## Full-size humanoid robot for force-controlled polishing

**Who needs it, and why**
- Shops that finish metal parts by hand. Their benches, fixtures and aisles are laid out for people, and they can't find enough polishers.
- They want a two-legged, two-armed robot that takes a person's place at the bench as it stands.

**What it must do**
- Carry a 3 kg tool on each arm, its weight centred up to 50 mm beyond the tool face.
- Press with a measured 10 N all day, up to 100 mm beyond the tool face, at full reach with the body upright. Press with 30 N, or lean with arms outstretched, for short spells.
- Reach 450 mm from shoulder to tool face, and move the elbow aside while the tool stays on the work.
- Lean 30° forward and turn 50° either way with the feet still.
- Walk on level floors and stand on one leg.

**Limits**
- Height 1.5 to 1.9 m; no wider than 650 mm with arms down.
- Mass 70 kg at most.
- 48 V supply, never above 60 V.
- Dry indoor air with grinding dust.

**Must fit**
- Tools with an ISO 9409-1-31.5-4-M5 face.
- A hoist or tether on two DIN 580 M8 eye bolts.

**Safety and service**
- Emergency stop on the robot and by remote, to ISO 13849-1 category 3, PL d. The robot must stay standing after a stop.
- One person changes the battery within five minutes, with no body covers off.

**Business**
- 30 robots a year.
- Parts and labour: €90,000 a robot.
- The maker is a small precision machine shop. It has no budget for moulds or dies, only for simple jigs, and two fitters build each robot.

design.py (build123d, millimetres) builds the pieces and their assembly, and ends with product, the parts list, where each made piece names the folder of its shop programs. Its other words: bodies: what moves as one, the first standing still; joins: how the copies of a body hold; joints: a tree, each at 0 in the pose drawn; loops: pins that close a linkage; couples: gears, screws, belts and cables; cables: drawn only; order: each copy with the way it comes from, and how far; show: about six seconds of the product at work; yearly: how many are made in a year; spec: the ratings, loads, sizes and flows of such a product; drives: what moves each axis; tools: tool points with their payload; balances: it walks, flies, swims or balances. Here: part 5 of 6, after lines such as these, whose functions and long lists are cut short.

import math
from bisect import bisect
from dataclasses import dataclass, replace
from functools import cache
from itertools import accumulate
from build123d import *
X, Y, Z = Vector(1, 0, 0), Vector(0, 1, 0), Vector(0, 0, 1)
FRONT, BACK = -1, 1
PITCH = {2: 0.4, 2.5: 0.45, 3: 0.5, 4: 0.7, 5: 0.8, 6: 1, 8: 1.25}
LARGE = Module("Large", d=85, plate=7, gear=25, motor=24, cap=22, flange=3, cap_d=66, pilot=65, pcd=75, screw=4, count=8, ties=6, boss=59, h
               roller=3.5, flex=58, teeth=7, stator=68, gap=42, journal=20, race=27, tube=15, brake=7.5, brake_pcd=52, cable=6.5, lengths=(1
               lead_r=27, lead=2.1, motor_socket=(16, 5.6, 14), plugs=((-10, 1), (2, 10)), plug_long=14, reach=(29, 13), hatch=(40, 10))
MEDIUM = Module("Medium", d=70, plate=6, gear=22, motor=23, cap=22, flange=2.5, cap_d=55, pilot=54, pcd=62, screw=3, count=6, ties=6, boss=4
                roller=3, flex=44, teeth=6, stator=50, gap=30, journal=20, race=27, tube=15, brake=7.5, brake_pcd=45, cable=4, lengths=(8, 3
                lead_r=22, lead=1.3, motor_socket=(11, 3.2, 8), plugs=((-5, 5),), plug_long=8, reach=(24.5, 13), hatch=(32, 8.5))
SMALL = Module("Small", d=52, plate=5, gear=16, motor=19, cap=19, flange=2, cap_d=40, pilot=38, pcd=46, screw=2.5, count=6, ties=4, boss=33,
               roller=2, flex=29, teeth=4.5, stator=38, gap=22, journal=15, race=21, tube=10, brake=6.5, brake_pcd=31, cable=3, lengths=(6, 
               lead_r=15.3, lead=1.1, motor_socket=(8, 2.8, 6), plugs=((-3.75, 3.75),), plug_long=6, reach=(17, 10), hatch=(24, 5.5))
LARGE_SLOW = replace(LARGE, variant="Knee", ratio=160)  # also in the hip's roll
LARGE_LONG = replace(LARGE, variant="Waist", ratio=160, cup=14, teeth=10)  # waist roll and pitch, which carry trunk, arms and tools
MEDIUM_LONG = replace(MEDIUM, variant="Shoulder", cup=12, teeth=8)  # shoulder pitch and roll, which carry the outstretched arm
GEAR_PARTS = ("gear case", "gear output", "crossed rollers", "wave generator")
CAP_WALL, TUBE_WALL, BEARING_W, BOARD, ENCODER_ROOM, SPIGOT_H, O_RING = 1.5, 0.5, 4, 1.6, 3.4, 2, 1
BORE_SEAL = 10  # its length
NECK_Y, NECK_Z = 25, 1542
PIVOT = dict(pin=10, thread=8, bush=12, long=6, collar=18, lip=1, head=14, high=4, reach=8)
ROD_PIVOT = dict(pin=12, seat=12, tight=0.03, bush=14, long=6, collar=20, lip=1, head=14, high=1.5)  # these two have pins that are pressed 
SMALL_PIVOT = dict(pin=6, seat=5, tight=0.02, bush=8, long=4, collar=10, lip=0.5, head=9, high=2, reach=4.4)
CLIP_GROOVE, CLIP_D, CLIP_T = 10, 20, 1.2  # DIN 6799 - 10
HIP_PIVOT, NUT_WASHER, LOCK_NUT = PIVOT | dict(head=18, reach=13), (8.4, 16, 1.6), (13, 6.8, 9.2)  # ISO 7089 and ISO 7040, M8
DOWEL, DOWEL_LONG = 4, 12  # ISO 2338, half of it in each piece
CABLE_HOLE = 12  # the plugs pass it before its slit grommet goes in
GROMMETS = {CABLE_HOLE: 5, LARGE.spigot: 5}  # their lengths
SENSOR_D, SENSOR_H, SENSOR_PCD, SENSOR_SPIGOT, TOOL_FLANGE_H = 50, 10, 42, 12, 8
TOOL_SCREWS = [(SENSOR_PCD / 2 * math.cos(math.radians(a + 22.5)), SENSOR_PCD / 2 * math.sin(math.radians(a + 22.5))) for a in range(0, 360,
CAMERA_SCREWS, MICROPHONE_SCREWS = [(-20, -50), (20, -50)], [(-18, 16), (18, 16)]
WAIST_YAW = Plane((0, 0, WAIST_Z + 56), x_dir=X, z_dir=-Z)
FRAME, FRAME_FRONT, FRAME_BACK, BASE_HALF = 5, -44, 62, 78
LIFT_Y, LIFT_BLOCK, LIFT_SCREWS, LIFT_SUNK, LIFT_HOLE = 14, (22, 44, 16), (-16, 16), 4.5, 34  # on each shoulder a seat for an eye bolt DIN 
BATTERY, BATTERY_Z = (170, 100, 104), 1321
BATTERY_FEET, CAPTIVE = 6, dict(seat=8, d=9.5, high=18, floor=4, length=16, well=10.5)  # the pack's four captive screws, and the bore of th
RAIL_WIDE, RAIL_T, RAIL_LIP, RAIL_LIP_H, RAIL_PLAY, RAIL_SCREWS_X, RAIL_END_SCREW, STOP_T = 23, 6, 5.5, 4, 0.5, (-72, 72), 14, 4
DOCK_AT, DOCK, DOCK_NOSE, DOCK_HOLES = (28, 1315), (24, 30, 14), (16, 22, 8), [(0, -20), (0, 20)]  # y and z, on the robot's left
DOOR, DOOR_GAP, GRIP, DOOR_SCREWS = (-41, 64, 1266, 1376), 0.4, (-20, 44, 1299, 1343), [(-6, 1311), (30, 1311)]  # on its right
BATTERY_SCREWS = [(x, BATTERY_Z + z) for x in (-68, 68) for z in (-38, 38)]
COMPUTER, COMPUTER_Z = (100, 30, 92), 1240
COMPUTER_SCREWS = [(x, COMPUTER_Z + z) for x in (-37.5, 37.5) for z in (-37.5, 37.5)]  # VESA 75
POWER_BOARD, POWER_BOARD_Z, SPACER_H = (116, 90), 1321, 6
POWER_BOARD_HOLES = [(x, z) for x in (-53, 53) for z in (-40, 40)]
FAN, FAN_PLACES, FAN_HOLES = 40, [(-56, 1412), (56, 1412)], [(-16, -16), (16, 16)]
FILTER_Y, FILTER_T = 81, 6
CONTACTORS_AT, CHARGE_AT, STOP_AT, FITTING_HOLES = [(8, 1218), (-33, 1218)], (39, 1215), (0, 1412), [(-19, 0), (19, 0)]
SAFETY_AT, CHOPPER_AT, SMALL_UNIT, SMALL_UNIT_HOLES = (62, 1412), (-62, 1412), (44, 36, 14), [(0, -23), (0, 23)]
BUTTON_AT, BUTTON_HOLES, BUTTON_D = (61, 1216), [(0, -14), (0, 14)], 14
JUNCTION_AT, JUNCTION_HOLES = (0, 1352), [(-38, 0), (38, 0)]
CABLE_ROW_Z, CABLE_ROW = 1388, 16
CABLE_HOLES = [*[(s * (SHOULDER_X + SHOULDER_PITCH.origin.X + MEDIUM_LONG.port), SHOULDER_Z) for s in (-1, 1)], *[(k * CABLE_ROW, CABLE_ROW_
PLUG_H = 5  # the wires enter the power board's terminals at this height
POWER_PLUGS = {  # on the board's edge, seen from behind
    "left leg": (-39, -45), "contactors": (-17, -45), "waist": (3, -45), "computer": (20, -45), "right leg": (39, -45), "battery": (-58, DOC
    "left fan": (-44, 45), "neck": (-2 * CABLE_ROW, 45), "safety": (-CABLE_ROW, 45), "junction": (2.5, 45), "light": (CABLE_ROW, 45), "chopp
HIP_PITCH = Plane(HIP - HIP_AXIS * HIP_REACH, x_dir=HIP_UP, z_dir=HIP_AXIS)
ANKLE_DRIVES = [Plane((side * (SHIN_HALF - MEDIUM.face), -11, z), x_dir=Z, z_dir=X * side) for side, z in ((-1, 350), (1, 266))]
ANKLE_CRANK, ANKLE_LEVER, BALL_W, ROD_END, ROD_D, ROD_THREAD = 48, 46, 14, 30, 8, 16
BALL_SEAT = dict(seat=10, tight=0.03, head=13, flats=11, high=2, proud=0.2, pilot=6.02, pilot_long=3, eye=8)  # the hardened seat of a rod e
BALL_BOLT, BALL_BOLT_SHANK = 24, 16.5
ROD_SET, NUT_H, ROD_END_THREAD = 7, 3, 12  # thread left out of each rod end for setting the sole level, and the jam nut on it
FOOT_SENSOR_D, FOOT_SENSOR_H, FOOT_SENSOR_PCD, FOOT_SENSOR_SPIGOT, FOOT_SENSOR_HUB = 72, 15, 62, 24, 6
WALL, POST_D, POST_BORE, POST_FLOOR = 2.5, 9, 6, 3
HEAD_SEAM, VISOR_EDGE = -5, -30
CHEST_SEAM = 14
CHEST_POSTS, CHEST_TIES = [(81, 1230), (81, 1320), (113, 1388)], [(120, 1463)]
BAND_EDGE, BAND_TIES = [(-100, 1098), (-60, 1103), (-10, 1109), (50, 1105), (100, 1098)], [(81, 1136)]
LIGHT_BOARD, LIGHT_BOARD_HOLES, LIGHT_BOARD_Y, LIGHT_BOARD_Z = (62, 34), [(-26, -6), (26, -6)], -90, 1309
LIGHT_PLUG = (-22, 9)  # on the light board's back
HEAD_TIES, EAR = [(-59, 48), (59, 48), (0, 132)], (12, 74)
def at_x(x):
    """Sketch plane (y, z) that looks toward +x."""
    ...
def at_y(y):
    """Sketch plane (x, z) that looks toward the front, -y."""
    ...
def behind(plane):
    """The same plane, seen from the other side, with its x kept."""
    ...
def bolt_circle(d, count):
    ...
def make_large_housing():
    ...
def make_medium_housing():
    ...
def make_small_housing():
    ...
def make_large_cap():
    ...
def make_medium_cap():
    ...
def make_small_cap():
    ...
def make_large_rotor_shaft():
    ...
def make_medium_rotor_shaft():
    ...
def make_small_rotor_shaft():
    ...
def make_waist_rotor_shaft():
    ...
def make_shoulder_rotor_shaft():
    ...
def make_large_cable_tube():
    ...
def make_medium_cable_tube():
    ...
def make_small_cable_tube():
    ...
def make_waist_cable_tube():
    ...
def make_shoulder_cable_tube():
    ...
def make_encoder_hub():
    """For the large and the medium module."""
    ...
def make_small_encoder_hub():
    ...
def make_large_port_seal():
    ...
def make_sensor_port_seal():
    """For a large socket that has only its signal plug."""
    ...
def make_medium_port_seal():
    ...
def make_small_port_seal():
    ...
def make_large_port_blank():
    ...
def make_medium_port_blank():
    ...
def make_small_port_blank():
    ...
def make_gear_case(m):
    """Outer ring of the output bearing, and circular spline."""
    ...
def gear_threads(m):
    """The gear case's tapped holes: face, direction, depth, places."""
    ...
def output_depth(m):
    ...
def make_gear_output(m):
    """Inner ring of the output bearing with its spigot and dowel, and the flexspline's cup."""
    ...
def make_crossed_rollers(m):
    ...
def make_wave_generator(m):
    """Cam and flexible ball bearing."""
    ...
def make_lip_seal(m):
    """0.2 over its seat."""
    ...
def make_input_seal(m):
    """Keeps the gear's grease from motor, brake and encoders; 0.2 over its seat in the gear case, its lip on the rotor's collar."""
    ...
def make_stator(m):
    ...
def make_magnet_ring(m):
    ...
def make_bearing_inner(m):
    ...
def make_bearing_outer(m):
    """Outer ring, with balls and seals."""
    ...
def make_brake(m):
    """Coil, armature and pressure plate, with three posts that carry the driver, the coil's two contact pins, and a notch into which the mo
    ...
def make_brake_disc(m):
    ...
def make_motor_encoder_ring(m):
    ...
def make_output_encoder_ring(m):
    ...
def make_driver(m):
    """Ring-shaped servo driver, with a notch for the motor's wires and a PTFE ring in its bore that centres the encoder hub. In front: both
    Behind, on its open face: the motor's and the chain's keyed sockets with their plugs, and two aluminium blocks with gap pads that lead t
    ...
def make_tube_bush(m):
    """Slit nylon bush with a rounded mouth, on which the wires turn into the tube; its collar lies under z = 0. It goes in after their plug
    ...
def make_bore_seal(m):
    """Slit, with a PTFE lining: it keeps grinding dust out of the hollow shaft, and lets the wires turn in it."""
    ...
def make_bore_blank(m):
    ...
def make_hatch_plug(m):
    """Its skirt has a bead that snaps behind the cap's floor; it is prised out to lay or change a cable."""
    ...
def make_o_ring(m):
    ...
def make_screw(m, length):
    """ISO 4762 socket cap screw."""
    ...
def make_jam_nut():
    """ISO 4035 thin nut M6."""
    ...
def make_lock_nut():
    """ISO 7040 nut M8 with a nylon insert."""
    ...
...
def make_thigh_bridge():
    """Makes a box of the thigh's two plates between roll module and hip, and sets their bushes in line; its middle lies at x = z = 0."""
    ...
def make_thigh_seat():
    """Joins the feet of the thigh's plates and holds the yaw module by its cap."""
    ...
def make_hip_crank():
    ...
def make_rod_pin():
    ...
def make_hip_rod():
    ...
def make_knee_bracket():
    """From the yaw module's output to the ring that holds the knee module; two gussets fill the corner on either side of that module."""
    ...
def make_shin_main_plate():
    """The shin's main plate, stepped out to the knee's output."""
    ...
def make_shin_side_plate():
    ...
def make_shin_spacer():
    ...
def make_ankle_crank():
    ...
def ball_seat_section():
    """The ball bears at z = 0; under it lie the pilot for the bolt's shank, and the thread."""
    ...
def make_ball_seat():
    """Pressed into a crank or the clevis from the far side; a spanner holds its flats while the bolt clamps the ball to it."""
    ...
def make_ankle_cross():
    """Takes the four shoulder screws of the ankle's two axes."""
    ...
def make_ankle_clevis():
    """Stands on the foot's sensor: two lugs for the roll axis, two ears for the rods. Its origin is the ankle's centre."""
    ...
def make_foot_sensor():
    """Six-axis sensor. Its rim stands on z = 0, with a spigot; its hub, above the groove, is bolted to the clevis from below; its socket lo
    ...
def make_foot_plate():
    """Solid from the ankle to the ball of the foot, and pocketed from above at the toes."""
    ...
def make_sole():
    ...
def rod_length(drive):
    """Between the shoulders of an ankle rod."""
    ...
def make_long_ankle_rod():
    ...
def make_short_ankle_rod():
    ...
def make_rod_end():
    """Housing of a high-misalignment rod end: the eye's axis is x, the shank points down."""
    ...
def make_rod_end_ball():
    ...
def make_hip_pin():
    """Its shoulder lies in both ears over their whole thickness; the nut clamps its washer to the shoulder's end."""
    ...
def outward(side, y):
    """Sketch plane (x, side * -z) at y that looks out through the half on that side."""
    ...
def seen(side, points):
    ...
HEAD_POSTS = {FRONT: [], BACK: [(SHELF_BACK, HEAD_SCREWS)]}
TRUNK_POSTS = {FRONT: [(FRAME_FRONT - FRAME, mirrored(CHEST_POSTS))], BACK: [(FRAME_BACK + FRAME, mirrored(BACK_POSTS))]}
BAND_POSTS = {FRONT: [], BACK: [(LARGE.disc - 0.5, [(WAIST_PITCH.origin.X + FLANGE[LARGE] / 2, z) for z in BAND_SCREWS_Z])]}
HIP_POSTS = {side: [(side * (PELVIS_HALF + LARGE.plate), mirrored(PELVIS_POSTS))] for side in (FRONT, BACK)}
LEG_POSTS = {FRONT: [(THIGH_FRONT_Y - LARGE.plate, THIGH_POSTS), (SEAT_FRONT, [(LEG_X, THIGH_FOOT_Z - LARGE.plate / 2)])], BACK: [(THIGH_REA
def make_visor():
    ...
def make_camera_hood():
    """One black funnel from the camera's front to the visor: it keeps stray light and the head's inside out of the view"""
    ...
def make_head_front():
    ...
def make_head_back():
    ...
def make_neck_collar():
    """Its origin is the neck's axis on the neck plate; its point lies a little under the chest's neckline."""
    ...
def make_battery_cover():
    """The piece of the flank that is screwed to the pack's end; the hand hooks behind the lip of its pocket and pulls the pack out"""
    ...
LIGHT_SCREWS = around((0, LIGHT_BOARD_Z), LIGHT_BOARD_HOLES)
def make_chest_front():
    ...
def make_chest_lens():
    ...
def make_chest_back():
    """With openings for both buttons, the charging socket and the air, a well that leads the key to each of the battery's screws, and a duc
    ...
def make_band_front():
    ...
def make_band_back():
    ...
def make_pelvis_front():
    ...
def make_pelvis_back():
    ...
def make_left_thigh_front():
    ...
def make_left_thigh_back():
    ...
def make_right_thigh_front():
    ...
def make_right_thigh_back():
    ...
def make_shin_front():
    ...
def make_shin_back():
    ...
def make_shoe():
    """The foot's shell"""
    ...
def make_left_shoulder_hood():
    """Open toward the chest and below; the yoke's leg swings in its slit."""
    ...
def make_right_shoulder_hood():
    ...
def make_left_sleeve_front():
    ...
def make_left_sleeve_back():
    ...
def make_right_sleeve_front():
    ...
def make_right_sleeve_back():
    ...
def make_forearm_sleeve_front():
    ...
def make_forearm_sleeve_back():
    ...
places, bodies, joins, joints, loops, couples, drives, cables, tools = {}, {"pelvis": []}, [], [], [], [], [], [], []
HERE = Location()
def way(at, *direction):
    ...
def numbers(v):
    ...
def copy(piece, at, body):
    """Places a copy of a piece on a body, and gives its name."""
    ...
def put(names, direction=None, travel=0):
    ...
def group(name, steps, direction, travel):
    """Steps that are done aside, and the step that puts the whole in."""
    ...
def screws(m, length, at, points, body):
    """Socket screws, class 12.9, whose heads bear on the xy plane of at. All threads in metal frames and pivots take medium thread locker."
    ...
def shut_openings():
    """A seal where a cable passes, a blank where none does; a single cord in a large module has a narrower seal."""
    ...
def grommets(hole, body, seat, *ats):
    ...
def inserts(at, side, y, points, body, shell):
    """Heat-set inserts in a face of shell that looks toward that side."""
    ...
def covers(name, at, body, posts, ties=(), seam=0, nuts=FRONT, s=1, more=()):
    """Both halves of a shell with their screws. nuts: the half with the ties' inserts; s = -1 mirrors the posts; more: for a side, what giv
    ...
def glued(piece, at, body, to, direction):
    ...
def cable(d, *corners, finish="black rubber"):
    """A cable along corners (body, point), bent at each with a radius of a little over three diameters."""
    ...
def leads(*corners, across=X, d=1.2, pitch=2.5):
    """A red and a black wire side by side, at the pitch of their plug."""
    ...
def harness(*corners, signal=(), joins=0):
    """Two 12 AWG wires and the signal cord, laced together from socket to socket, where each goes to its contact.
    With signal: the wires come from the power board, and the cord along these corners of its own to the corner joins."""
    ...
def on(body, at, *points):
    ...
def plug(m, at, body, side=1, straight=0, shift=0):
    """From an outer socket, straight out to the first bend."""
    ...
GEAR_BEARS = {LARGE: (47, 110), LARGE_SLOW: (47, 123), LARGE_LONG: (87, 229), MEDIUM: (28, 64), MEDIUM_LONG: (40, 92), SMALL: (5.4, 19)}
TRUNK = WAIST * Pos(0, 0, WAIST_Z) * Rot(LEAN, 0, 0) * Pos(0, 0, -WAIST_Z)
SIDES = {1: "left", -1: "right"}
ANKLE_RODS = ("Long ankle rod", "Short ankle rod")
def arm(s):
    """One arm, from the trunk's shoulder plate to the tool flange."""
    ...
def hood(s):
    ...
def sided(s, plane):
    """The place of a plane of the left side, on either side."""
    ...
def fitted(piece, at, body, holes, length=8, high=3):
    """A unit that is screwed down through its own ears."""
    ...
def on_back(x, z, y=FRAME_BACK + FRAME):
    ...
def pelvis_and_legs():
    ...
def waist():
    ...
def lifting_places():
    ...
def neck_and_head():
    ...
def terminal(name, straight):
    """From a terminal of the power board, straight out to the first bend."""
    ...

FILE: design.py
def trunk_cables():
    via, data = lambda *points: on("trunk", TRUNK, *points), "green plastic"
    waist_yaw, neck_yaw, front, back = TRUNK * WAIST_YAW.location, TRUNK * neck_drive().location, FRAME_FRONT - FRAME - 8, FRAME_BACK + FRAME + SPACER_H + BOARD + PLUG_H
    heavy, row = dict(d=4.2, pitch=10.9), CABLE_ROW_Z  # 8 AWG on XT90 plugs
    top, bottom, rise, inside = JUNCTION_AT[1] + 17, JUNCTION_AT[1] - 17, CABLE_ROW_Z - POWER_BOARD_Z - POWER_BOARD[1] / 2, FRAME_FRONT + SMALL_UNIT[2] / 2
    for s, n in SIDES.items():
        shoulder = TRUNK * shoulder_drive(s).location
        cable(4, *terminal(f"{n} arm", 27), *plug(MEDIUM_LONG, shoulder, "trunk", straight=35)[::-1])
        cable(3, *via((s * 28, front, top), (s * 28, front, 1420), (s * 30, -24, 1420)), *plug(MEDIUM_LONG, shoulder, "trunk", -1, 19)[::-1], finish=data)
        leads(*terminal(f"{n} fan", 6), *via((s * 54, back - 7, 1384), (s * 54, back - 7, FAN_PLACES[0][1] - FAN / 2)))
        harness(*terminal(f"{n} leg", 22), *via((s * 39, 48, 1251), (s * 62, 24, 1222), (s * 62, 22, 1202), (s * 62, 20, 1172)),  # down beside the waist, with a loop for its three axes
                *on("waist", TRUNK, (s * 68, -36, 1160), (s * 68, -42, 1112)), *on("pelvis", HERE, (s * 78, 40, 1104), (s * 88, 30, 1068)), *plug(LARGE, sided(s, HIP_PITCH), "pelvis", straight=57)[::-1],
                signal=via((s * 14, front, bottom), (s * 14, front, 1306), (s * 54, front, 1298), (s * 54, front, 1228), (s * 54, -30, 1228), (s * 62 + 9, 12, 1228)), joins=4)
    cable(3, *terminal("neck", rise), *via((32, 48, row)), *plug(SMALL, neck_yaw, "trunk", straight=17)[::-1])
    cable(3, *via((0, front, top), (0, front, 1398), (-12, -12, 1400)), *plug(SMALL, neck_yaw, "trunk", -1, 24)[::-1], finish=data)
    harness(*terminal("waist", 19), *via((-3, 50, 1257), (30, 38, 1260), (54, 26, 1258)), *plug(LARGE, waist_yaw, "trunk", 1, 28)[::-1],
            signal=via((28, front, bottom), (28, front, 1316), (61, front, 1306), (61, front, 1217), (61, -24, 1217), (60, -24, 1256)), joins=5)
    cable(4.2, *terminal("junction", rise), *via((-POWER_PLUGS["junction"][0], 40, row), (-7, front, row), (-7, front, top)))  # 16 AWG
    cable(3, *via((0, front, COMPUTER_Z + COMPUTER[2] / 2), (0, front, bottom)), finish=data)
    cable(3, *terminal("computer", 19), *via((-20, 58, 1257), (-64, 42, 1257), (-64, -20, 1240), (-60, -32, 1218), (-60, front - 4, 1218), (-COMPUTER[0] / 2, front - 4, 1218)))

    # The dock's leads
    (y, z), x = DOCK_AT, BATTERY[0] / 2 + STOP_T + DOCK[2] / 2
    leads(*via((x, y + DOCK[0] / 2, z), (x, back - 8, z), (x - 16, back, z)), terminal("battery", 1)[0], across=way(TRUNK, 0, 0, 1), **heavy)
    cable(2.4, *via((x + 3, y + 8, z - DOCK[1] / 2), (x + 3, y + 8, 1252), (BUTTON_AT[0], 54, 1248), (BUTTON_AT[0], 76, 1248), (BUTTON_AT[0], 76, BUTTON_AT[1] + 9)))
    cable(4, *via((x + 3, y - 8, z - DOCK[1] / 2), (x + 3, y - 8, 1256), (50, 46, 1256), (49, 76, 1254), (CHARGE_AT[0] + 8, 76, 1240), (CHARGE_AT[0] + 8, 76, CHARGE_AT[1] + 12)))

    # Two contactors in series, and the stop circuit
    (x0, z0), (x1, _), (x, _), half = *CONTACTORS_AT, POWER_PLUGS["contactors"], heavy["pitch"] / 2
    edge = POWER_BOARD_Z - POWER_BOARD[1] / 2
    cable(heavy["d"], *via((half - x, back, edge), (half - x, back, z0 + 15)), finish="red plastic")
    cable(heavy["d"], *via((-half - x, back, edge), (-half - x, back + 3, 1247), (x1 + 6, back + 3, 1247), (x1 + 6, back + 3, z0 + 15)), finish="red plastic")
    for d, z, finish in ((heavy["d"], z0 + 6, "red plastic"), (3, z0 - 6, "black rubber")):
        cable(d, *via((x0 - 18, back, z), (x1 + 18, back, z)), finish=finish)
    cable(3, *terminal("coils", 22), *via((-80, back - 4, 1262), (-70, back - 2, z0), (x1 - 18, back - 2, z0)))
    side_x = SAFETY_AT[0] - SMALL_UNIT[0] / 2
    cable(3, *terminal("safety", rise), *via((CABLE_ROW, 40, row), (52, -4, 1390), (52, -8, 1402), (52, FRAME_FRONT + SMALL_UNIT[2], 1402)))
    cable(3, *via((2, back, STOP_AT[1] - 14), (2, back, row), (2, 20, row), (20, -12, 1392), (20, inside, 1408), (side_x, inside, 1408)), finish="yellow plastic")
    cable(3, *via((14, front, top), (14, front, 1398), (16, inside, 1398), (side_x, inside, 1398)), finish=data)
    cable(4, *terminal("chopper", rise), *via((-2 * CABLE_ROW, 40, row), (-56, 6, 1388), (-56, -6, 1402), (-56, FRAME_FRONT + SMALL_UNIT[2], 1402)))
    leads(*terminal("light", rise), *via((-CABLE_ROW, -72, row), *[(LIGHT_PLUG[0], LIGHT_BOARD_Y + y, LIGHT_BOARD_Z + LIGHT_PLUG[1]) for y in (18, 6)]))


def battery_bay():
    """Four rails between the frames, the stop with the dock, and the pack, which slides in from the right."""
    stop = TRUNK * at_x(BATTERY[0] / 2 + STOP_T).location
    rails = [copy("Battery rail", TRUNK * Plane((0, y, z), x_dir=X * -side * up, z_dir=Z * up).location, "trunk") for side, y in ((FRONT, FRAME_FRONT), (BACK, FRAME_BACK)) for up, z in RAIL_LEVELS.items()]
    dock = [put(copy("Battery stop", TRUNK, "trunk")), *fitted("Battery dock", stop * Pos(*DOCK_AT), "trunk", DOCK_HOLES, 6)]
    pack = put(copy("Battery", TRUNK * at_y(FRAME_BACK).location * Pos(0, BATTERY_Z), "trunk"), -X, 210)
    return [put(rails, X, 190), *[screws(3, 10, TRUNK * outward(side, y + side * FRAME).location, seen(side, RAIL_SCREWS), "trunk") for side, y in ((FRONT, FRAME_FRONT), (BACK, FRAME_BACK))],
            {"group": "battery stop", "steps": dock}, {"put": ["@battery stop"], "path": [[2, 0, 0], numbers(way(TRUNK, 0, 0, -6)), [48, 0, 0]]}, screws(3, 10, stop, STOP_SCREWS, "trunk"), pack]


def captive_screw(at, frame):
    joins.append([housing := copy("Captive housing", at, "trunk"), frame, "press"])
    return put([housing, copy("Captive screw", at * Pos(0, 0, CAPTIVE["floor"]), "trunk")], way(at, 0, 0, 1), 25)


def trunk():
    """Frames, electrics, neck and both arms."""
    forward, board = way(TRUNK, 0, -1, 0), TRUNK * on_back(0, POWER_BOARD_Z)
    frame_screws = lambda side, y, points: screws(4, 12, TRUNK * outward(side, y).location, seen(side, points), "trunk")
    shoulders, arms = zip(*map(arm, SIDES))
    plates = [step for s, steps in zip(SIDES, shoulders) for step in group(f"{SIDES[s]} shoulder plate", [put(copy("Shoulder plate", TRUNK * Pos(s * SHOULDER_PLATE_X, 0, 0), "trunk")), *steps], forward, 120)]
    on_front = lambda x, z: TRUNK * at_y(FRAME_FRONT - FRAME).location * Pos(x, z)
    front = [put(copy("Front frame", TRUNK, "trunk")), put(copy("Computer", on_front(0, COMPUTER_Z), "trunk"), forward, 30), frame_screws(BACK, FRAME_FRONT, COMPUTER_SCREWS),
             *fitted("EtherCAT junction", on_front(*JUNCTION_AT), "trunk", JUNCTION_HOLES),
             *[step for piece, centre in (("Safety controller", SAFETY_AT), ("Brake chopper", CHOPPER_AT)) for step in fitted(piece, TRUNK * on_back(*centre, FRAME_FRONT), "trunk", SMALL_UNIT_HOLES)]]
    units = [*[("Contactor", centre, 90) for centre in CONTACTORS_AT], ("Charge socket", CHARGE_AT, 90), ("Stop button", STOP_AT, 0)]
    fittings = [step for piece, centre, turn in units for step in fitted(piece, TRUNK * on_back(*centre) * Rot(0, 0, turn), "trunk", FITTING_HOLES)]
    fittings += fitted("Power button", TRUNK * on_back(*BUTTON_AT), "trunk", BUTTON_HOLES)
    fans = [step for centre in FAN_PLACES for step in fitted("Fan", TRUNK * on_back(*centre), "trunk", [(-x, z) for x, z in FAN_HOLES], 14, 10)]
    trunk_cables()
    return [put(frame := copy("Back frame", TRUNK, "trunk"), -forward, 30), grommets(CABLE_HOLE, "trunk", frame, *[TRUNK * on_back(*p) for p in CABLE_HOLES]), *plates, frame_screws(BACK, FRAME_BACK + FRAME, FRAME_SCREWS),
            *group("front frame", front, forward, 40), frame_screws(FRONT, FRAME_FRONT - FRAME, FRAME_SCREWS), *fittings, *fans,
            *battery_bay(), *[captive_screw(TRUNK * on_back(*p), frame) for p in BATTERY_SCREWS],
            put([copy("Board spacer", board * Pos(*p), "trunk") for p in POWER_BOARD_HOLES], -forward, 15), *fitted("Power board", board * Pos(0, 0, SPACER_H), "trunk", POWER_BOARD_HOLES, 12, BOARD),
            *neck_and_head(), *arms[0], *arms[1]]


def chest_light(shell):
    board = TRUNK * at_y(LIGHT_BOARD_Y).location * Pos(0, LIGHT_BOARD_Z)
    return [glued("Chest lens", TRUNK, "trunk", shell, way(TRUNK, 0, -1, 0)), inserts(TRUNK, BACK, LIGHT_BOARD_Y - BOARD, LIGHT_SCREWS, "trunk", shell),
            put(copy("Light board", board, "trunk"), way(TRUNK, 0, 1, 0), 30), screws(3, 6, TRUNK * outward(BACK, LIGHT_BOARD_Y).location, seen(BACK, LIGHT_SCREWS), "trunk")]


def filters(shell):
    names = [copy("Fan filter", TRUNK * on_back(*centre, FILTER_Y), "trunk") for centre in FAN_PLACES]
    joins.extend([name, shell, "press"] for name in names)
    return [put(names, way(TRUNK, 0, -1, 0), 20)]


def skin():
    head = TRUNK * Pos(0, NECK_Y, NECK_Z)
    return [*covers("pelvis", HERE, "pelvis", HIP_POSTS), *[step for s, n in SIDES.items() for step in covers(f"{n} thigh", HERE, f"{n} thigh", LEG_POSTS, s=s)],
            *covers("band", TRUNK, "waist", BAND_POSTS, mirrored(BAND_TIES), CHEST_SEAM, BACK),
            *covers("chest", TRUNK, "trunk", TRUNK_POSTS, mirrored(CHEST_TIES), CHEST_SEAM, BACK, more={FRONT: chest_light, BACK: filters}),
            put(copy("Battery cover", TRUNK, "trunk"), -X, 50), screws(3, 8, TRUNK * behind(at_x(-BATTERY[0] / 2 - POST_FLOOR)).location, seen(BACK, DOOR_SCREWS), "trunk") | {"travel": 70},
            put([copy("Lifting plug", at * Pos(0, 0, LIFT_BLOCK[2]), "trunk") for at in lifting_places()], way(TRUNK, 0, 0, 1), 25), *hood(1), *hood(-1),
            *covers("head", head, "head", HEAD_POSTS, HEAD_TIES, HEAD_SEAM, more={FRONT: lambda shell: [glued("Visor", head, "head", shell, way(head, 0, -1, 0))]})]


order = [*pelvis_and_legs(), *waist(), *trunk(), *skin()]
shut_openings()


def pose(seconds, *sets):
    return {"move": {drive["joint"]: 0 for drive in drives} | {joint: angle for angles in sets for joint, angle in angles.items()}, "seconds": seconds}


def angles(side, names, *values):
    return {f"{side} {name}".strip(): value for name, value in zip(names, values)}


ARM_AXES = ("shoulder pitch", "shoulder roll", "arm yaw", "elbow", "forearm roll", "wrist pitch", "wrist yaw")
LEG_AXES = ("hip pitch", "hip roll", "hip yaw", "knee", "ankle pitch", "ankle roll")
BODY_AXES = ("waist roll", "waist pitch", "waist yaw", "neck yaw", "neck pitch")
HOLDING = angles("left", ARM_AXES, -22, -10, -62, 18, 50, 15, -10)
OPEN = [angles(n, ARM_AXES, -6, 12, -14) for n in SIDES.values()]

show = [
    pose(0.5, *OPEN),
    *[pose(0.9, *[angles(arm_side, ARM_AXES, -10, -4, -85, -10) for arm_side in SIDES.values()], angles(n, LEG_AXES, -36, 0, -18, 66, -24, 6), angles("", BODY_AXES, -4 * s, 3, 8 * s, -20 * s, 0)) for s, n in SIDES.items()],
    *[pose(0.8, HOLDING, angles("right", ARM_AXES, *stroke), angles("", BODY_AXES, 0, 16, turn, turn, 14))
      for stroke, turn in (((-48, 4, -58, 6, -30, 35, 25), 14), ((-62, 14, -72, -28, 30, -30, -10), -14)) * 2],
    pose(0.8, *OPEN), pose(0.4)]


# ---------------------------------------------------------------- Assembly

def copies(piece, shape):
    return [at * shape for at in places[piece]]


if __name__ == "__main__":
    assembly = Compound(children=[
        *copies("Left thigh rear plate", make_left_thigh_rear_plate()),  # Left thigh rear plate
        *copies("Left thigh front plate", make_left_thigh_front_plate()),  # Left thigh front plate
        *copies("Hip rod", make_hip_rod()),  # Hip rod
        *copies("Thigh seat", make_thigh_seat()),  # Thigh seat
        *copies("Thigh bridge", make_thigh_bridge()),  # Thigh bridge
        *copies("Rod pin", make_rod_pin()),  # Rod pin
        *copies("Hip crank", make_hip_crank()),  # Hip crank
        *copies("Knee bracket", make_knee_bracket()),  # Knee bracket
        *copies("Ankle crank", make_ankle_crank()),  # Ankle crank
        *copies("Long ankle rod", make_long_ankle_rod()),  # Long ankle rod
        *copies("Short ankle rod", make_short_ankle_rod()),  # Short ankle rod
        *copies("Ankle clevis", make_ankle_clevis()),  # Ankle clevis
        *copies("Foot plate", make_foot_plate()),  # Foot plate
        *copies("Ankle cross", make_ankle_cross()),  # Ankle cross
        *copies("Sole", make_sole()),  # Sole
        *copies("Shoe", make_shoe()),  # Shoe
        *copies("Shin main plate", make_shin_main_plate()),  # Shin main plate
        *copies("Shin side plate", make_shin_side_plate()),  # Shin side plate
        *copies("Shin spacer", make_shin_spacer()),  # Shin spacer
        *copies("Hip ring", make_hip_ring()),  # Hip ring
        *copies("Left hip link", make_left_hip_link()),  # Left hip link
        *copies("Shin back", make_shin_back()),  # Shin back
        *copies("Shin front", make_shin_front()),  # Shin front
        *copies("Right thigh rear plate", make_right_thigh_rear_plate()),  # Right thigh rear plate
        *copies("Right thigh front plate", make_right_thigh_front_plate()),  # Right thigh front plate
        *copies("Right hip link", make_right_hip_link()),  # Right hip link
        *copies("Pelvis front plate", make_pelvis_front_plate()),  # Pelvis front plate
        *copies("Pelvis back plate", make_pelvis_back_plate()),  # Pelvis back plate
        *copies("Waist gear cheek", make_waist_gear_cheek()),  # Waist gear cheek
        *copies("Waist cap cheek", make_waist_cap_cheek()),  # Waist cap cheek
        *copies("Waist yoke", make_waist_yoke()),  # Waist yoke
        *copies("Waist cap", make_waist_cap()),  # Waist cap
        *copies("Trunk base", make_trunk_base()),  # Trunk base
        *copies("Waist pitch bracket", make_waist_pitch_bracket()),  # Waist pitch bracket
        *copies("Hand bracket", make_hand_bracket()),  # Hand bracket
        *copies("Tool flange", make_tool_flange()),  # Tool flange
        *copies("Wrist cradle", make_wrist_cradle()),  # Wrist cradle
        *copies("Wrist cap", make_wrist_cap()),  # Wrist cap
        *copies("Forearm frame", make_forearm_frame()),  # Forearm frame
        *copies("Forearm stay", make_forearm_stay()),  # Forearm stay
        *copies("Wrist link", make_wrist_link()),  # Wrist link
        *copies("Elbow yoke", make_elbow_yoke()),  # Elbow yoke
        *copies("Wrist crank", make_wrist_crank()),  # Wrist crank
        *copies("Wrist pin", make_wrist_pin()),  # Wrist pin
        *copies("Shoulder yoke", make_shoulder_yoke()),  # Shoulder yoke
        *copies("Upper arm bone", make_upper_arm_bone()),  # Upper arm bone
        *copies("Elbow stay", make_elbow_stay()),  # Elbow stay
        *copies("Shoulder bracket", make_shoulder_bracket()),  # Shoulder bracket
        *copies("Left sleeve back", make_left_sleeve_back()),  # Left sleeve back
        *copies("Left sleeve front", make_left_sleeve_front()),  # Left sleeve front
        *copies("Forearm sleeve back", make_forearm_sleeve_back()),  # Forearm sleeve back
        *copies("Forearm sleeve front", make_forearm_sleeve_front()),  # Forearm sleeve front
        *copies("Right sleeve back", make_right_sleeve_back()),  # Right sleeve back
        *copies("Right sleeve front", make_right_sleeve_front()),  # Right sleeve front
        *copies("Shoulder plate", make_shoulder_plate()),  # Shoulder plate
        *copies("Front frame", make_front_frame()),  # Front frame
        *copies("Back frame", make_back_frame()),  # Back frame
        *copies("Battery rail", make_battery_rail()),  # Battery rail
        *copies("Battery stop", make_battery_stop()),  # Battery stop
        *copies("Lifting block", make_lifting_block()),  # Lifting block
        *copies("Power board", make_power_board()),  # Power board
        *copies("Neck plate", make_neck_plate()),  # Neck plate
        *copies("Head frame", make_head_frame()),  # Head frame
        *copies("Neck collar", make_neck_collar()),  # Neck collar
        *copies("Neck bracket", make_neck_bracket()),  # Neck bracket
        *copies("Pelvis back", make_pelvis_back()),  # Pelvis back
        *copies("Pelvis front", make_pelvis_front()),  # Pelvis front
        *copies("Left thigh back", make_left_thigh_back()),  # Left thigh back
        *copies("Left thigh front", make_left_thigh_front()),  # Left thigh front
        *copies("Right thigh back", make_right_thigh_back()),  # Right thigh back
        *copies("Right thigh front", make_right_thigh_front()),  # Right thigh front
        *copies("Band back", make_band_back()),  # Band back
        *copies("Band front", make_band_front()),  # Band front
        *copies("Chest back", make_chest_back()),  # Chest back
        *copies("Chest front", make_chest_front()),  # Chest front
        *copies("Battery cover", make_battery_cover()),  # Battery cover
        *copies("Chest lens", make_chest_lens()),  # Chest lens
        *copies("Light board", make_light_board()),  # Light board
        *copies("Left shoulder hood", make_left_shoulder_hood()),  # Left shoulder hood
        *copies("Right shoulder hood", make_right_shoulder_hood()),  # Right shoulder hood

        *copies("Head back", make_head_back()),  # Head back
        *copies("Head front", make_head_front()),  # Head front
        *copies("Visor", make_visor()),  # Visor
        *copies("Camera hood", make_camera_hood()),  # Camera hood
        *copies("Bush", make_bush(PIVOT)),  # Bush
        *copies("Rod bush", make_bush(ROD_PIVOT)),  # Rod bush
        *copies("Dowel", make_dowel()),  # Dowel
        *copies("E clip", make_e_clip()),  # E clip
        *copies("Thrust washer", make_thrust_washer()),  # Thrust washer
        *copies("Foot sensor", make_foot_sensor()),  # Foot sensor
        *copies("Jam nut", make_jam_nut()),  # Jam nut
        *copies("Rod end", make_rod_end()),  # Rod end
        *copies("Rod end ball", make_rod_end_ball()),  # Rod end ball
        *copies("Shoulder screw", make_shoulder_screw(PIVOT)),  # Shoulder screw
        *copies("Grommet 24 mm", make_grommet(LARGE.spigot)),  # Grommet 24 mm
        *copies("Hip pin", make_hip_pin()),  # Hip pin
        *copies("Nut washer", make_nut_washer()),  # Nut washer
        *copies("Lock nut", make_lock_nut()),  # Lock nut
        *copies("Ball seat", make_ball_seat()),  # Ball seat
        *copies("Ball bolt", make_screw(6, BALL_BOLT)),  # Ball bolt
        *copies("Insert", make_insert()),  # Insert
        *copies("Knee gear case", make_gear_case(LARGE_SLOW)),  # Knee gear case
        *copies("Knee crossed rollers", make_crossed_rollers(LARGE_SLOW)),  # Knee crossed rollers
        *copies("Knee gear output", make_gear_output(LARGE_SLOW)),  # Knee gear output
        *copies("Knee wave generator", make_wave_generator(LARGE_SLOW)),  # Knee wave generator
        *copies("Waist gear case", make_gear_case(LARGE_LONG)),  # Waist gear case
        *copies("Waist crossed rollers", make_crossed_rollers(LARGE_LONG)),  # Waist crossed rollers
        *copies("Waist gear output", make_gear_output(LARGE_LONG)),  # Waist gear output
        *copies("Waist wave generator", make_wave_generator(LARGE_LONG)),  # Waist wave generator
        *copies("Shoulder gear case", make_gear_case(MEDIUM_LONG)),  # Shoulder gear case
        *copies("Shoulder crossed rollers", make_crossed_rollers(MEDIUM_LONG)),  # Shoulder crossed rollers
        *copies("Shoulder gear output", make_gear_output(MEDIUM_LONG)),  # Shoulder gear output
        *copies("Shoulder wave generator", make_wave_generator(MEDIUM_LONG)),  # Shoulder wave generator
        *copies("Waist rotor shaft", make_waist_rotor_shaft()),  # Waist rotor shaft
        *copies("Waist cable tube", make_waist_cable_tube()),  # Waist cable tube
        *copies("Shoulder rotor shaft", make_shoulder_rotor_shaft()),  # Shoulder rotor shaft
        *copies("Shoulder cable tube", make_shoulder_cable_tube()),  # Shoulder cable tube
        *copies("Encoder hub", make_encoder_hub()),  # Encoder hub
        *copies("Small encoder hub", make_small_encoder_hub()),  # Small encoder hub
        *copies("Sensor port seal", make_sensor_port_seal()),  # Sensor port seal
        *copies("Tube bush", make_tube_bush(LARGE)),  # Tube bush
        *copies("Small tube bush", make_tube_bush(SMALL)),  # Small tube bush
        *copies("Inertial sensor", make_inertial_sensor()),  # Inertial sensor
        *copies("Force sensor", make_force_sensor()),  # Force sensor
        *copies("Computer", make_computer()),  # Computer
        *copies("EtherCAT junction", make_ethercat_junction()),  # EtherCAT junction
        *copies("Contactor", make_contactor()),  # Contactor
        *copies("Charge socket", make_charge_socket()),  # Charge socket
        *copies("Stop button", make_stop_button()),  # Stop button
        *copies("Power button", make_power_button()),  # Power button
        *copies("Fan", make_fan()),  # Fan
        *copies("Battery", make_battery()),  # Battery
        *copies("Captive housing", make_captive_housing()),  # Captive housing
        *copies("Captive screw", make_screw(4, CAPTIVE["length"])),  # Captive screw
        *copies("Battery dock", make_battery_dock()),  # Battery dock
        *copies("Safety controller", make_safety_controller()),  # Safety controller
        *copies("Brake chopper", make_brake_chopper()),  # Brake chopper
        *copies("Fan filter", make_fan_filter()),  # Fan filter
        *copies("Lifting plug", make_lifting_plug()),  # Lifting plug
        *copies("Grommet 12 mm", make_grommet(CABLE_HOLE)),  # Grommet 12 mm
        *copies("Board spacer", make_board_spacer()),  # Board spacer
        *copies("Depth camera", make_depth_camera()),  # Depth camera
        *copies("Microphone array", make_microphone_array()),  # Microphone array
        *copies("Bearing 6702 inner ring", make_bearing_inner(SMALL)),  # Bearing 6702 inner ring
        *copies("Bearing 6702 outer ring", make_bearing_outer(SMALL)),  # Bearing 6702 outer ring
        *copies("Bearing 6704 inner ring", make_bearing_inner(MEDIUM)),  # Bearing 6704 inner ring
        *copies("Bearing 6704 outer ring", make_bearing_outer(MEDIUM)),  # Bearing 6704 outer ring
        *copies("Large O ring", make_o_ring(LARGE)),  # Large O ring
        *copies("Large bore blank", make_bore_blank(LARGE)),  # Large bore blank
        *copies("Large bore seal", make_bore_seal(LARGE)),  # Large bore seal
        *copies("Large brake", make_brake(LARGE)),  # Large brake
        *copies("Large brake disc", make_brake_disc(LARGE)),  # Large brake disc
        *copies("Large cable tube", make_large_cable_tube()),  # Large cable tube
        *copies("Large cap", make_large_cap()),  # Large cap
        *copies("Large crossed rollers", make_crossed_rollers(LARGE)),  # Large crossed rollers
        *copies("Large driver", make_driver(LARGE)),  # Large driver
        *copies("Large gear case", make_gear_case(LARGE)),  # Large gear case
        *copies("Large gear output", make_gear_output(LARGE)),  # Large gear output
        *copies("Large hatch plug", make_hatch_plug(LARGE)),  # Large hatch plug
        *copies("Large housing", make_large_housing()),  # Large housing
        *copies("Large input seal", make_input_seal(LARGE)),  # Large input seal
        *copies("Large lip seal", make_lip_seal(LARGE)),  # Large lip seal
        *copies("Large magnet ring", make_magnet_ring(LARGE)),  # Large magnet ring
        *copies("Large motor encoder ring", make_motor_encoder_ring(LARGE)),  # Large motor encoder ring
        *copies("Large output encoder ring", make_output_encoder_ring(LARGE)),  # Large output encoder ring
        *copies("Large port blank", make_large_port_blank()),  # Large port blank
        *copies("Large port seal", make_large_port_seal()),  # Large port seal
        *copies("Large rotor shaft", make_large_rotor_shaft()),  # Large rotor shaft
        *copies("Large stator", make_stator(LARGE)),  # Large stator
        *copies("Large wave generator", make_wave_generator(LARGE)),  # Large wave generator
        *copies("Medium O ring", make_o_ring(MEDIUM)),  # Medium O ring
        *copies("Medium bore blank", make_bore_blank(MEDIUM)),  # Medium bore blank
        *copies("Medium bore seal", make_bore_seal(MEDIUM)),  # Medium bore seal
        *copies("Medium brake", make_brake(MEDIUM)),  # Medium brake
        *copies("Medium brake disc", make_brake_disc(MEDIUM)),  # Medium brake disc
        *copies("Medium cable tube", make_medium_cable_tube()),  # Medium cable tube
        *copies("Medium cap", make_medium_cap()),  # Medium cap
        *copies("Medium crossed rollers", make_crossed_rollers(MEDIUM)),  # Medium crossed rollers
        *copies("Medium driver", make_driver(MEDIUM)),  # Medium driver
        *copies("Medium gear case", make_gear_case(MEDIUM)),  # Medium gear case
        *copies("Medium gear output", make_gear_output(MEDIUM)),  # Medium gear output
        *copies("Medium hatch plug", make_hatch_plug(MEDIUM)),  # Medium hatch plug
        *copies("Medium housing", make_medium_housing()),  # Medium housing
        *copies("Medium input seal", make_input_seal(MEDIUM)),  # Medium input seal
        *copies("Medium lip seal", make_lip_seal(MEDIUM)),  # Medium lip seal
        *copies("Medium magnet ring", make_magnet_ring(MEDIUM)),  # Medium magnet ring
        *copies("Medium motor encoder ring", make_motor_encoder_ring(MEDIUM)),  # Medium motor encoder ring
        *copies("Medium output encoder ring", make_output_encoder_ring(MEDIUM)),  # Medium output encoder ring
        *copies("Medium port blank", make_medium_port_blank()),  # Medium port blank
        *copies("Medium port seal", make_medium_port_seal()),  # Medium port seal
        *copies("Medium rotor shaft", make_medium_rotor_shaft()),  # Medium rotor shaft
        *copies("Medium stator", make_stator(MEDIUM)),  # Medium stator
        *copies("Medium wave generator", make_wave_generator(MEDIUM)),  # Medium wave generator
        *copies("Small O ring", make_o_ring(SMALL)),  # Small O ring
        *copies("Small bore blank", make_bore_blank(SMALL)),  # Small bore blank
        *copies("Small bore seal", make_bore_seal(SMALL)),  # Small bore seal
        *copies("Small brake", make_brake(SMALL)),  # Small brake
        *copies("Small brake disc", make_brake_disc(SMALL)),  # Small brake disc
        *copies("Small bush", make_bush(SMALL_PIVOT)),  # Small bush
        *copies("Small cable tube", make_small_cable_tube()),  # Small cable tube
        *copies("Small cap", make_small_cap()),  # Small cap
        *copies("Small crossed rollers", make_crossed_rollers(SMALL)),  # Small crossed rollers
        *copies("Small driver", make_driver(SMALL)),  # Small driver
        *copies("Small gear case", make_gear_case(SMALL)),  # Small gear case
        *copies("Small gear output", make_gear_output(SMALL)),  # Small gear output
        *copies("Small hatch plug", make_hatch_plug(SMALL)),  # Small hatch plug
        *copies("Small housing", make_small_housing()),  # Small housing
        *copies("Small input seal", make_input_seal(SMALL)),  # Small input seal
        *copies("Small lip seal", make_lip_seal(SMALL)),  # Small lip seal
        *copies("Small magnet ring", make_magnet_ring(SMALL)),  # Small magnet ring
        *copies("Small motor encoder ring", make_motor_encoder_ring(SMALL)),  # Small motor encoder ring
        *copies("Small output encoder ring", make_output_encoder_ring(SMALL)),  # Small output encoder ring
        *copies("Small port blank", make_small_port_blank()),  # Small port blank
        *copies("Small port seal", make_small_port_seal()),  # Small port seal
        *copies("Small rotor shaft", make_small_rotor_shaft()),  # Small rotor shaft
        *copies("Small stator", make_stator(SMALL)),  # Small stator
        *copies("Small wave generator", make_wave_generator(SMALL)),  # Small wave generator
        *copies("Screw M2.5x25", make_screw(2.5, 25)),  # Screw M2.5x25
        *copies("Screw M2.5x30", make_screw(2.5, 30)),  # Screw M2.5x30
        *copies("Screw M2.5x6", make_screw(2.5, 6)),  # Screw M2.5x6
        *copies("Screw M2x16", make_screw(2, 16)),  # Screw M2x16
        *copies("Screw M3x10", make_screw(3, 10)),  # Screw M3x10
        *copies("Screw M3x12", make_screw(3, 12)),  # Screw M3x12
        *copies("Screw M3x14", make_screw(3, 14)),  # Screw M3x14
        *copies("Screw M3x30", make_screw(3, 30)),  # Screw M3x30
        *copies("Screw M3x40", make_screw(3, 40)),  # Screw M3x40
        *copies("Screw M3x6", make_screw(3, 6)),  # Screw M3x6
        *copies("Screw M3x8", make_screw(3, 8)),  # Screw M3x8
        *copies("Screw M4x10", make_screw(4, 10)),  # Screw M4x10
        *copies("Screw M4x12", make_screw(4, 12)),  # Screw M4x12
        *copies("Screw M4x16", make_screw(4, 16)),  # Screw M4x16
        *copies("Screw M4x25", make_screw(4, 25)),  # Screw M4x25
        *copies("Screw M4x35", make_screw(4, 35)),  # Screw M4x35
        *copies("Screw M4x40", make_screw(4, 40)),  # Screw M4x40
        *copies("Screw M5x12", make_screw(5, 12)),  # Screw M5x12
        *copies("Screw M5x16", make_screw(5, 16)),  # Screw M5x16
    ])


# ---------------------------------------------------------------- Product

def made(material, finish, *names):
    return {name: {"folder": name.lower().replace(" ", "_"), "material": material, "finish": finish} for name in names}


def bought(name, finish, grams, material="steel", threads=()):
    return {"bought": name, "finish": finish, "material": material, "grams": grams} | ({"threads": list(threads)} if threads else {})


def tapped(m, points, z0, z1):
    return [{"male": False, "d": m, "pitch": PITCH[m], "from": numbers((*p, z0)), "to": numbers((*p, z1))} for p in points]


def underside(m, points, depth):
    return tapped(m, points, 0, depth)


def rod_threads(drive):
    return [{"male": True, "d": 6, "pitch": 1, "from": [0, 0, z], "to": [0, 0, z + ROD_THREAD]} for z in (-ROD_THREAD, rod_length(drive))]


def shoulder_screw(p, length, grams):
    thread = {"male": True, "d": p["thread"], "pitch": PITCH[p["thread"]], "from": [0, 0, 0], "to": [0, 0, -p["reach"]]}
    return bought(f"low-head shoulder screw {p['pin']} x {length} M{p['thread']}, hardened and ground", "blackened steel", grams, threads=[thread])


BLACK, SILVER, SATIN = "black anodised", "aluminium", "#a9adb8 paint"
CAPTIVE_UNIT = "spring-loaded captive panel screw M4, press-in, hex socket, 9 travel"
ROD_END_UNIT = "high-misalignment rod end, ball joint with 6 bore and M6 female thread"


def gear_pieces(m, size, grams):
    """A unit round the catalogue's gear set."""
    rated, peak = GEAR_BEARS[m]
    name = f"strain wave reducer unit size {size}, {'long' if m.cup else 'short'} cup, {m.ratio}:1, {rated:g} N m rated, {peak} N m peak, hollow, with crossed roller output bearing"
    case_threads = [t for z, direction, depth, points in gear_threads(m) for t in tapped(m.screw, points, z, z + direction * depth)]
    threads = (case_threads, tapped(m.out_screw, bolt_circle(m.out_pcd, 6), 0, -output_depth(m)), (), ())
    return ({f"{m.variant or m.name} {piece}": bought(name, finish, g, "steel", t) for piece, finish, g, t in zip(GEAR_PARTS, ("steel", "steel", "chrome", "steel"), grams, threads)}
            | made("alloy steel 42CrMo4", "steel", f"{m.variant or m.name} rotor shaft") | made("stainless steel 304", "stainless steel", f"{m.variant or m.name} cable tube"))


def module_pieces(m, motor, brake, amps, grams):
    """One size of module, but for its gear; grams in the order of the bought parts."""
    motor, brake = f"frameless servo motor kit {m.stator} mm, 48 V, {motor}", f"spring-applied holding brake 24 V, {brake}"
    parts = {"lip seal": (f"rotary lip seal {m.boss} x {m.pilot - 2} x 2.5 NBR", "black rubber", "rubber NBR"),
             "stator": (motor, "copper", "steel"), "magnet ring": (motor, "dark grey paint", "steel"), "brake": (brake, "blackened steel", "steel"), "brake disc": (brake, "brass", "steel"),
             "motor encoder ring": (f"magnetic encoder ring {m.brake_pcd - 6} mm, 16 bit", "dark grey plastic", "steel"), "output encoder ring": (f"absolute magnetic encoder ring {m.brake_pcd - 12} mm, 19 bit", "dark grey plastic", "steel"),
             "driver": (f"ring servo driver board 48 V {amps} A peak, logic 2 W, EtherCAT with safe torque off, 24 V brake output, two encoder read heads", "green plastic", "FR4"),
             "input seal": (f"rotary lip seal {m.land + 3} x {m.stator - 3} x 1.5 FKM, low friction", "black rubber", "rubber FKM"), "hatch plug": (f"flat snap-in blanking plug for a {m.hatch[0]} hole in a {CAP_WALL} wall", "black plastic", "PE")}
    return ({f"{m.name} {piece}": bought(name, finish, g, material) for (piece, (name, finish, material)), g in zip(parts.items(), grams)}
            | {f"{m.name} bore {kind}": bought(f"closed-cell foam {what}, {BORE_SEAL} long, {m.bore * 1.3:.0f} across when free", "black rubber", 0.3, "foam")  # drawn as fitted
               for kind, what in (("seal", f"sleeve, slit and PTFE-lined, loose on a {m.cable} bundle"), ("blank", "cord"))}
            | made("rubber NR", "black rubber", f"{m.name} port seal", f"{m.name} port blank")
            | {f"{m.name} O ring": {"bought": f"ORING {m.room:g}x{O_RING}"}}
            | made("aluminium 7075-T6", BLACK, f"{m.name} housing") | made("aluminium 6061-T6", SILVER, f"{m.name} cap"))


pieces = (
    module_pieces(LARGE, "0.74 N m rated, 2.3 N m peak, 7000 rpm", "9 W, 1.2 N m", 40, (2, 200, 80, 105, 14, 9, 5, 44, 6, 1))
    | module_pieces(MEDIUM, "0.38 N m rated, 1.2 N m peak, 6000 rpm", "6 W, 0.6 N m", 12, (1, 105, 28, 70, 10, 7, 4, 23, 3, 0.7))
    | module_pieces(SMALL, "0.1 N m rated, 0.32 N m peak, 8000 rpm", "4 W, 0.15 N m", 5, (1, 45, 8, 30, 4, 3, 2, 11, 2, 0.4))
    | gear_pieces(LARGE, 25, (500, 370, 35, 90)) | gear_pieces(LARGE_SLOW, 25, (500, 370, 35, 90)) | gear_pieces(LARGE_LONG, 25, (720, 390, 35, 120))
    | gear_pieces(MEDIUM, 20, (310, 190, 20, 42)) | gear_pieces(MEDIUM_LONG, 20, (450, 205, 20, 55)) | gear_pieces(SMALL, 14, (145, 65, 6, 13))
    | made("aluminium 7075-T6", SILVER, "Encoder hub", "Small encoder hub") | made("rubber NR", "black rubber", "Sensor port seal")
    | {name: bought(f"slit nylon bush for a {m.bore:g} hole, with a rounded mouth", "white plastic", 0.2, "PA6") for name, m in (("Tube bush", LARGE), ("Small tube bush", SMALL))}
    | {f"Bearing {kind} {ring} ring": bought(f"ball bearing {kind}-2RS, {size}", "chrome", grams) for kind, size in ((6704, "20 x 27 x 4"), (6702, "15 x 21 x 4")) for ring, grams in (("inner", 2), ("outer", 3))}
    | {name: {"bought": "ISO4762 " + name[6:], "finish": "blackened steel"} for name in places if name.startswith("Screw M")}
    | {f"Grommet {hole} mm": bought(f"slit cable grommet for a {hole} hole, {long} long", "black rubber", round(hole * long / 200, 1), "rubber NBR") for hole, long in GROMMETS.items()}
    | made("aluminium 7075-T6", BLACK, "Shoulder bracket", "Upper arm bone", "Elbow stay", "Forearm frame", "Forearm stay", "Wrist crank", "Wrist link", "Wrist cradle", "Hand bracket", "Tool flange",
           "Pelvis front plate", "Pelvis back plate", "Hip ring", "Shoulder plate", "Ankle clevis", "Foot plate")
    | made("aluminium 7075-T6", SILVER, "Shoulder yoke", "Elbow yoke", "Waist yoke", "Waist gear cheek", "Waist cap cheek", "Waist pitch bracket", "Trunk base", "Front frame", "Back frame", "Neck plate", "Neck bracket", "Head frame", "Lifting block",
           "Left hip link", "Right hip link", "Left thigh front plate", "Right thigh front plate", "Left thigh rear plate", "Right thigh rear plate", "Thigh seat", "Thigh bridge", "Hip crank",
           "Knee bracket", "Shin main plate", "Shin side plate", "Shin spacer", "Ankle crank")
    | made("aluminium 5052-H32", SILVER, "Wrist cap", "Waist cap", "Battery stop") | made("aluminium 6061-T6", SILVER, "Battery rail")
    | made("alloy steel 42CrMo4", "blackened steel", "Ankle cross", "Hip rod") | made("alloy steel 42CrMo4", "steel", "Rod pin", "Wrist pin")
    | {name: piece | {"threads": rod_threads(drive)} for (name, piece), drive in zip(made("stainless steel 303", "stainless steel", *ANKLE_RODS).items(), ANKLE_DRIVES)}
    | {name: piece | {"threads": tapped(6, [(0, 0)], -BALL_SEAT["pilot_long"], min(z for _, z in ball_seat_section()))} for name, piece in made("alloy steel 42CrMo4", "steel", "Ball seat").items()}
    | made("rubber NR", "black rubber", "Sole")
    | made("PA12", SATIN, "Head front", "Head back", "Neck collar", "Chest front", "Chest back", "Battery cover", "Band front", "Band back", "Pelvis front", "Pelvis back", "Left shoulder hood", "Right shoulder hood",
           *[f"{side} {cover} {half}" for side in ("Left", "Right") for cover in ("sleeve", "thigh") for half in ("front", "back")], "Forearm sleeve front", "Forearm sleeve back", "Shin front", "Shin back", "Shoe")
    | made("resin", "#08080e plastic", "Visor")
    | made("PA12", "black paint", "Camera hood") | made("resin", "#ff2440 plastic", "Chest lens") | made("FR4", "green plastic", "Power board", "Light board")
    | {"Force sensor": bought("six-axis force and torque sensor 200 N 10 N m, 0.01 N, EtherCAT", BLACK, 55, "aluminium", tapped(3, bolt_circle(SENSOR_PCD, 4), SENSOR_H, SENSOR_H - 6.5) + tapped(3, [(x, -y) for x, y in TOOL_SCREWS], 0, 6.5)),
       "Bush": bought("flanged plain bearing 10 x 12 x 7, PTFE-lined bronze", "bronze", 3, "bronze"), "Small bush": bought("flanged plain bearing 6 x 8 x 4.5, PTFE-lined bronze", "bronze", 1, "bronze"),
       "Rod bush": bought("flanged plain bearing 12 x 14 x 7, PTFE-lined bronze", "bronze", 4, "bronze"), "Thrust washer": bought("thrust washer 10 x 20 x 1.5, PTFE-lined bronze", "bronze", 3, "bronze"),
       "Foot sensor": bought("six-axis force and torque sensor for feet 2000 N 150 N m, EtherCAT, 48 V 1 W", BLACK, 150, "aluminium", underside(5, bolt_circle(FOOT_SENSOR_PCD, 6), 11)),
       "Shoulder screw": shoulder_screw(PIVOT, 7, 12), "Hip pin": shoulder_screw(HIP_PIVOT, 77.5, 60), "Nut washer": {"bought": "ISO7089 M8"}, "Lock nut": {"bought": "ISO7040 M8"},
       "Ball bolt": bought(f"close-tolerance socket screw M6 x {BALL_BOLT}, class 12.9, plain shank 6 h8 x {BALL_BOLT_SHANK}", "blackened steel", 7,  # tightened to 14 kN
                           threads=[{"male": True, "d": 6, "pitch": PITCH[6], "from": [0, 0, -BALL_BOLT_SHANK], "to": [0, 0, -BALL_BOLT]}]),
       "Insert": {"bought": "INSERT M3x4"}, "Jam nut": {"bought": "ISO4035 M6"},
       "Dowel": {"bought": f"ISO2338 {DOWEL}x{DOWEL_LONG}"}, "E clip": {"bought": f"DIN6799 {CLIP_GROOVE}"}}
    | {"Rod end": bought(ROD_END_UNIT, "steel", 14, threads=tapped(6, [(0, 0)], -ROD_END, ROD_END_THREAD - ROD_END)), "Rod end ball": bought(ROD_END_UNIT, "chrome", 7),
       "Battery": bought("exchangeable lithium-ion battery 13S 48 V 14 Ah, 100 A peak, in a closed case with thermistors, 80 A fuse and protection board (BMS: cuts off at 39 V, 54.6 V, 60 deg C and a short circuit); "
                         "its sunk blind-mate socket is dead until the switch input closes", "dark grey plastic", 3600, "ABS", underside(4, BATTERY_HOLES, 9)
                         + [{"male": False, "d": 3, "pitch": PITCH[3], "from": [-BATTERY[0] / 2, *on_pack(*p)], "to": [6 - BATTERY[0] / 2, *on_pack(*p)]} for p in DOOR_SCREWS]),
       "Battery dock": bought("floating blind-mate plug 60 V 100 A, with four small poles for charging and the switch input", "black plastic", 30, "PA6"),
       "Captive housing": bought(CAPTIVE_UNIT, "stainless steel", 4),
       "Captive screw": bought(CAPTIVE_UNIT, "stainless steel", 3, threads=[{"male": True, "d": 4, "pitch": PITCH[4], "from": [0, 0, 0], "to": [0, 0, -CAPTIVE["length"]]}]),
       "Computer": bought("embedded computer 24 to 60 V 60 W, EtherCAT master, Ethernet with PoE, VESA 75", BLACK, 420, "aluminium", underside(4, COMPUTER_HOLES, 9)),
       "Contactor": bought("DC contactor 60 V 100 A with precharge and mirror contact, coil 12 V 2 W", "black plastic", 110, "PA6"),
       "Safety controller": bought("two-channel safety controller 12 V 2 W, category 3 PL d, with delayed outputs, safety over EtherCAT, and the receiver of a radio stop pendant", "yellow plastic", 50, "ABS"),
       "Brake chopper": bought("brake chopper with resistor, cuts in at 55.5 V, 25 A peak, 40 W continuous", SILVER, 60, "aluminium"),
       "Fan filter": bought("open-cell foam filter mat 6 thick, 43 square when free", "black rubber", 0.4, "foam"),  # drawn as fitted
       "Lifting plug": bought("screw plug M8 with a wide, low head", SATIN, 3, "PA6", [{"male": True, "d": 8, "pitch": PITCH[8], "from": [0, 0, 0], "to": [0, 0, -8]}]),
       "EtherCAT junction": bought("EtherCAT junction, 8 ports, with its own supply input 36 to 60 V 10 A, which it passes on with 2 A fused at each port", "dark grey plastic", 80, "ABS"),
       "Inertial sensor": bought("inertial sensor, six axes, EtherCAT, 48 V 1 W", SILVER, 20, "aluminium"),
       "Stop button": bought("emergency stop button, latching, two opening contacts 24 V 2 A", "red plastic", 45, "PA6"),
       "Power button": bought("latching power push button 60 V 1 A", "stainless steel", 12, "PA6"),
       "Charge socket": bought("keyed charging socket 60 V 15 A", "black plastic", 20, "PA6"),
       "Fan": bought("fan 40 x 40 x 10, 12 V 1 W", "black plastic", 15, "PBT"),
       "Depth camera": bought("passive stereo depth camera 90 x 25 x 25, field 87 x 58 deg, Ethernet with PoE 48 V 3 W, USB host port", SILVER, 75, "aluminium", underside(3, [(x, 0) for x, _ in CAMERA_SCREWS], 6)),
       "Microphone array": bought("microphone array, USB, 5 V 0.5 W", "black plastic", 12, "ABS", underside(3, [(x, 0) for x, _ in MICROPHONE_SCREWS], 6)),
       "Board spacer": bought("spacer 3.2 x 6 x 6", "white plastic", 0.2, "PA6")}
)

product = {
    "name": "Full-size bipedal humanoid robot for force-controlled polishing",
    "yearly": 30,
    "pieces": {name: pieces[name] for name in places},
    "bodies": bodies,
    "joins": joins,
    # The controller keeps hands off hips and legs off each other, and a pitched hip to HIP_OUT_PITCHED of outward roll
    "joints": joints,
    "loops": loops,
    "couples": couples,
    "drives": drives,
    "tools": tools,  # the polishing tool and its supply are the user's
    "balances": True,
